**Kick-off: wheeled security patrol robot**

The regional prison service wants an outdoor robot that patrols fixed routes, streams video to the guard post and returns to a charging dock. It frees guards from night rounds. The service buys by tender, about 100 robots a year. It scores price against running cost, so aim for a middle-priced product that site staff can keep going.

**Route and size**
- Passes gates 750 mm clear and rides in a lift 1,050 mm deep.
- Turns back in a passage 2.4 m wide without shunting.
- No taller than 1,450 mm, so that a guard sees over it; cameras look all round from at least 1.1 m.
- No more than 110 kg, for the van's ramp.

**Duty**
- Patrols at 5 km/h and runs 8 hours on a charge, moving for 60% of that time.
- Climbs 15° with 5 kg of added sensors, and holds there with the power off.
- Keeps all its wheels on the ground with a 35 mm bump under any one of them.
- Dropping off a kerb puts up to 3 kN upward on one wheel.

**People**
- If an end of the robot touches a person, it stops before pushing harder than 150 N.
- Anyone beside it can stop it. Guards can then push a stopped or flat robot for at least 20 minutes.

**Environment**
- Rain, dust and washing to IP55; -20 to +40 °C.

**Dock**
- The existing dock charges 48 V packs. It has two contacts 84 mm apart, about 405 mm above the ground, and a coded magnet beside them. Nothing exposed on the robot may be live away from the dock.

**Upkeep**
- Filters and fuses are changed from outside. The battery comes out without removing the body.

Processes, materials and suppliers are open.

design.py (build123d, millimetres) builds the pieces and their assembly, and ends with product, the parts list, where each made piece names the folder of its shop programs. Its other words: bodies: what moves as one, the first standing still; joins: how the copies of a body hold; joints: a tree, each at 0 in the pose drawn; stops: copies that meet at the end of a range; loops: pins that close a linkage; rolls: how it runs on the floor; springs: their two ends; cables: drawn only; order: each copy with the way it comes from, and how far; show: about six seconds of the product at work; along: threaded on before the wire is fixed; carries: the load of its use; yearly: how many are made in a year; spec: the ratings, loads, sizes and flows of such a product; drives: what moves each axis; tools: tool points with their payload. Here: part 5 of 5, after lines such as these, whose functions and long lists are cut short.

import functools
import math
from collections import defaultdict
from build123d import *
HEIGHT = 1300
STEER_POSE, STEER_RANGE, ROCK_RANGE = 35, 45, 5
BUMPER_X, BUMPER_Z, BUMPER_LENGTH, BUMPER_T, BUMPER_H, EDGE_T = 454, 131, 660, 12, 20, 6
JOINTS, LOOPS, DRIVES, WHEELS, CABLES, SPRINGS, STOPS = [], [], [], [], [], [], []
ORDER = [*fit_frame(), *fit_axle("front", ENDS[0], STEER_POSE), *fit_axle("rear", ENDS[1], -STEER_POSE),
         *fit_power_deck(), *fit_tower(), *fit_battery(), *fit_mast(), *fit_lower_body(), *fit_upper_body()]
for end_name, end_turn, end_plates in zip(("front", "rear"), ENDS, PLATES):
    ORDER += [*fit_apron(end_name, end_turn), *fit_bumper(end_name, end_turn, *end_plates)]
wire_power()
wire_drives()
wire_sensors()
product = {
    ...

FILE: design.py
    # 48 V, 30 A at rated load: battery plus, 40 A main fuse and main switch in single 6 mm2 cores (red) to the fuse block's bus; its minus bar goes back to the battery (black).
    # Each branch leaves the block through its own fuse: 2 x 20 A in 2.5 mm2 through both contactors in series to the wheel drivers, 10 A and 5 A in 1 mm2 to the 24 V and 12 V converters.
    # Charging, 10 A: both contacts are dead until the dock's magnet closes the dock switch, and with it the two-pole charge relay; a 15 A fuse lies between relay and pack.
    # Each contact's 2.5 mm2 lead is crimped in a ring lug, which a spring washer presses on the contact's own post.
    # Each driver feeds two motors through the hollow axles by a 9 mm cable (black): three 1.5 mm2 phases, five Hall, four encoder and two brake cores.
    # 24 V converter, 12 A, through the safety relay, 8 A: one contactor's coil on each channel, the drivers' brake supply (yellow, with the encoders' signals back) and both steering servos (red).
    # The stop button opens the safety relay until the key switch resets it: drives and servos lose power, the brakes fall in, cameras and radio stay on.
    # Either contactor alone cuts both drivers. Each one's mirror contact returns to the relay (yellow), which resets only if both have opened, so a welded pole is found.
    # A pressed safety edge stops the robot the same way, but then bars only travel toward that edge, so that the robot backs off at its creep speed of 0.08 m/s.
    # The relay allows more than 0.08 m/s only while both the computer (lidar, depth cameras) and the control board (sonars) report 1 m clear ahead; it reads the speed from the encoders.
    # Each of the two has a four-core lead (yellow): the relay's 24 V and 0 V, front clear and rear clear. Clear is 24 V with a 2 ms gap every 20 ms; an open, grounded or steady line is not clear.
    # Release, 24 V 2.5 A: the key switch joins the release battery straight to the drivers' brake inputs, past all else, so that a stopped or flat robot is pushed by hand for 30 minutes.
    # 12 V converter, 10 A, through the control board's electronic fuses, 7.6 A: computer with its USB loads (5.2 A, fused at 7 A, in AWG 18), switch and router (red),
    # four lights and two fans (white), six ultrasonic sensors (grey).
    # The converter's AWG 16 lead ends in a two-way Molex Mini-Fit Jr plug (5557-02R, 9 A), which fits the board's inlet only; the loads' leads end in JST plugs.
    # CAN (grey) runs as a chain, one lead to a socket: front servo, front driver, control board, computer, rear driver, rear servo; the servos end it. The battery has the second port.
    # USB and Ethernet (blue) feed and read four cameras, two depth cameras and the lidar;
    # inertial unit, call button, speaker and the charge relay's signal contact go to the computer (grey), and the antenna to the router (black).
    # Each sheathed cable holds all cores of its load, and the return with them; the ties that hold the harness to posts and decks are left out
    "cables": CABLES,
    "order": ORDER,
    "show": [
        {"move": {"front steering": -STEER_POSE, "rear steering": STEER_POSE}, "seconds": 1},
        {"light": True, "seconds": 0.3},
        {"move": {"roll": 700}, "seconds": 1.6},
        {"move": {"front steering": -STEER_RANGE - STEER_POSE, "rear steering": STEER_RANGE + STEER_POSE}, "seconds": 1},
        {"move": {"front steering": -STEER_POSE, "rear steering": STEER_POSE}, "seconds": 0.8},
        {"move": {"roll": 0}, "seconds": 1.5},
    ],
    "spec": {"grams": 80000, "size": [2 * (BUMPER_X + BUMPER_T + EDGE_T), 660, HEIGHT], "volts": 48, "watts": 140, "run_hours": 8, "ip": 55, "hot": {"Battery-1": 40},
             # A tyre scrubs at 4 N m on dry asphalt; 160 N at the mast's top tips the robot; the four motors push with 530 N.
             "work": [{"drive": "front steering", "by": "motor", "out": "front left leg", "travel": 53, "newtons": 4000, "rated": 20000}],
             "loads": [{"on": "Mast cap-1", "newtons": 160, "way": [0, 1, 0]}, {"on": "Bumper bar-1", "newtons": 550, "way": [1, 0, 0], "at": [-BUMPER_X - BUMPER_T, BUMPER_LENGTH / 2 - 10, BUMPER_Z]}]},
}
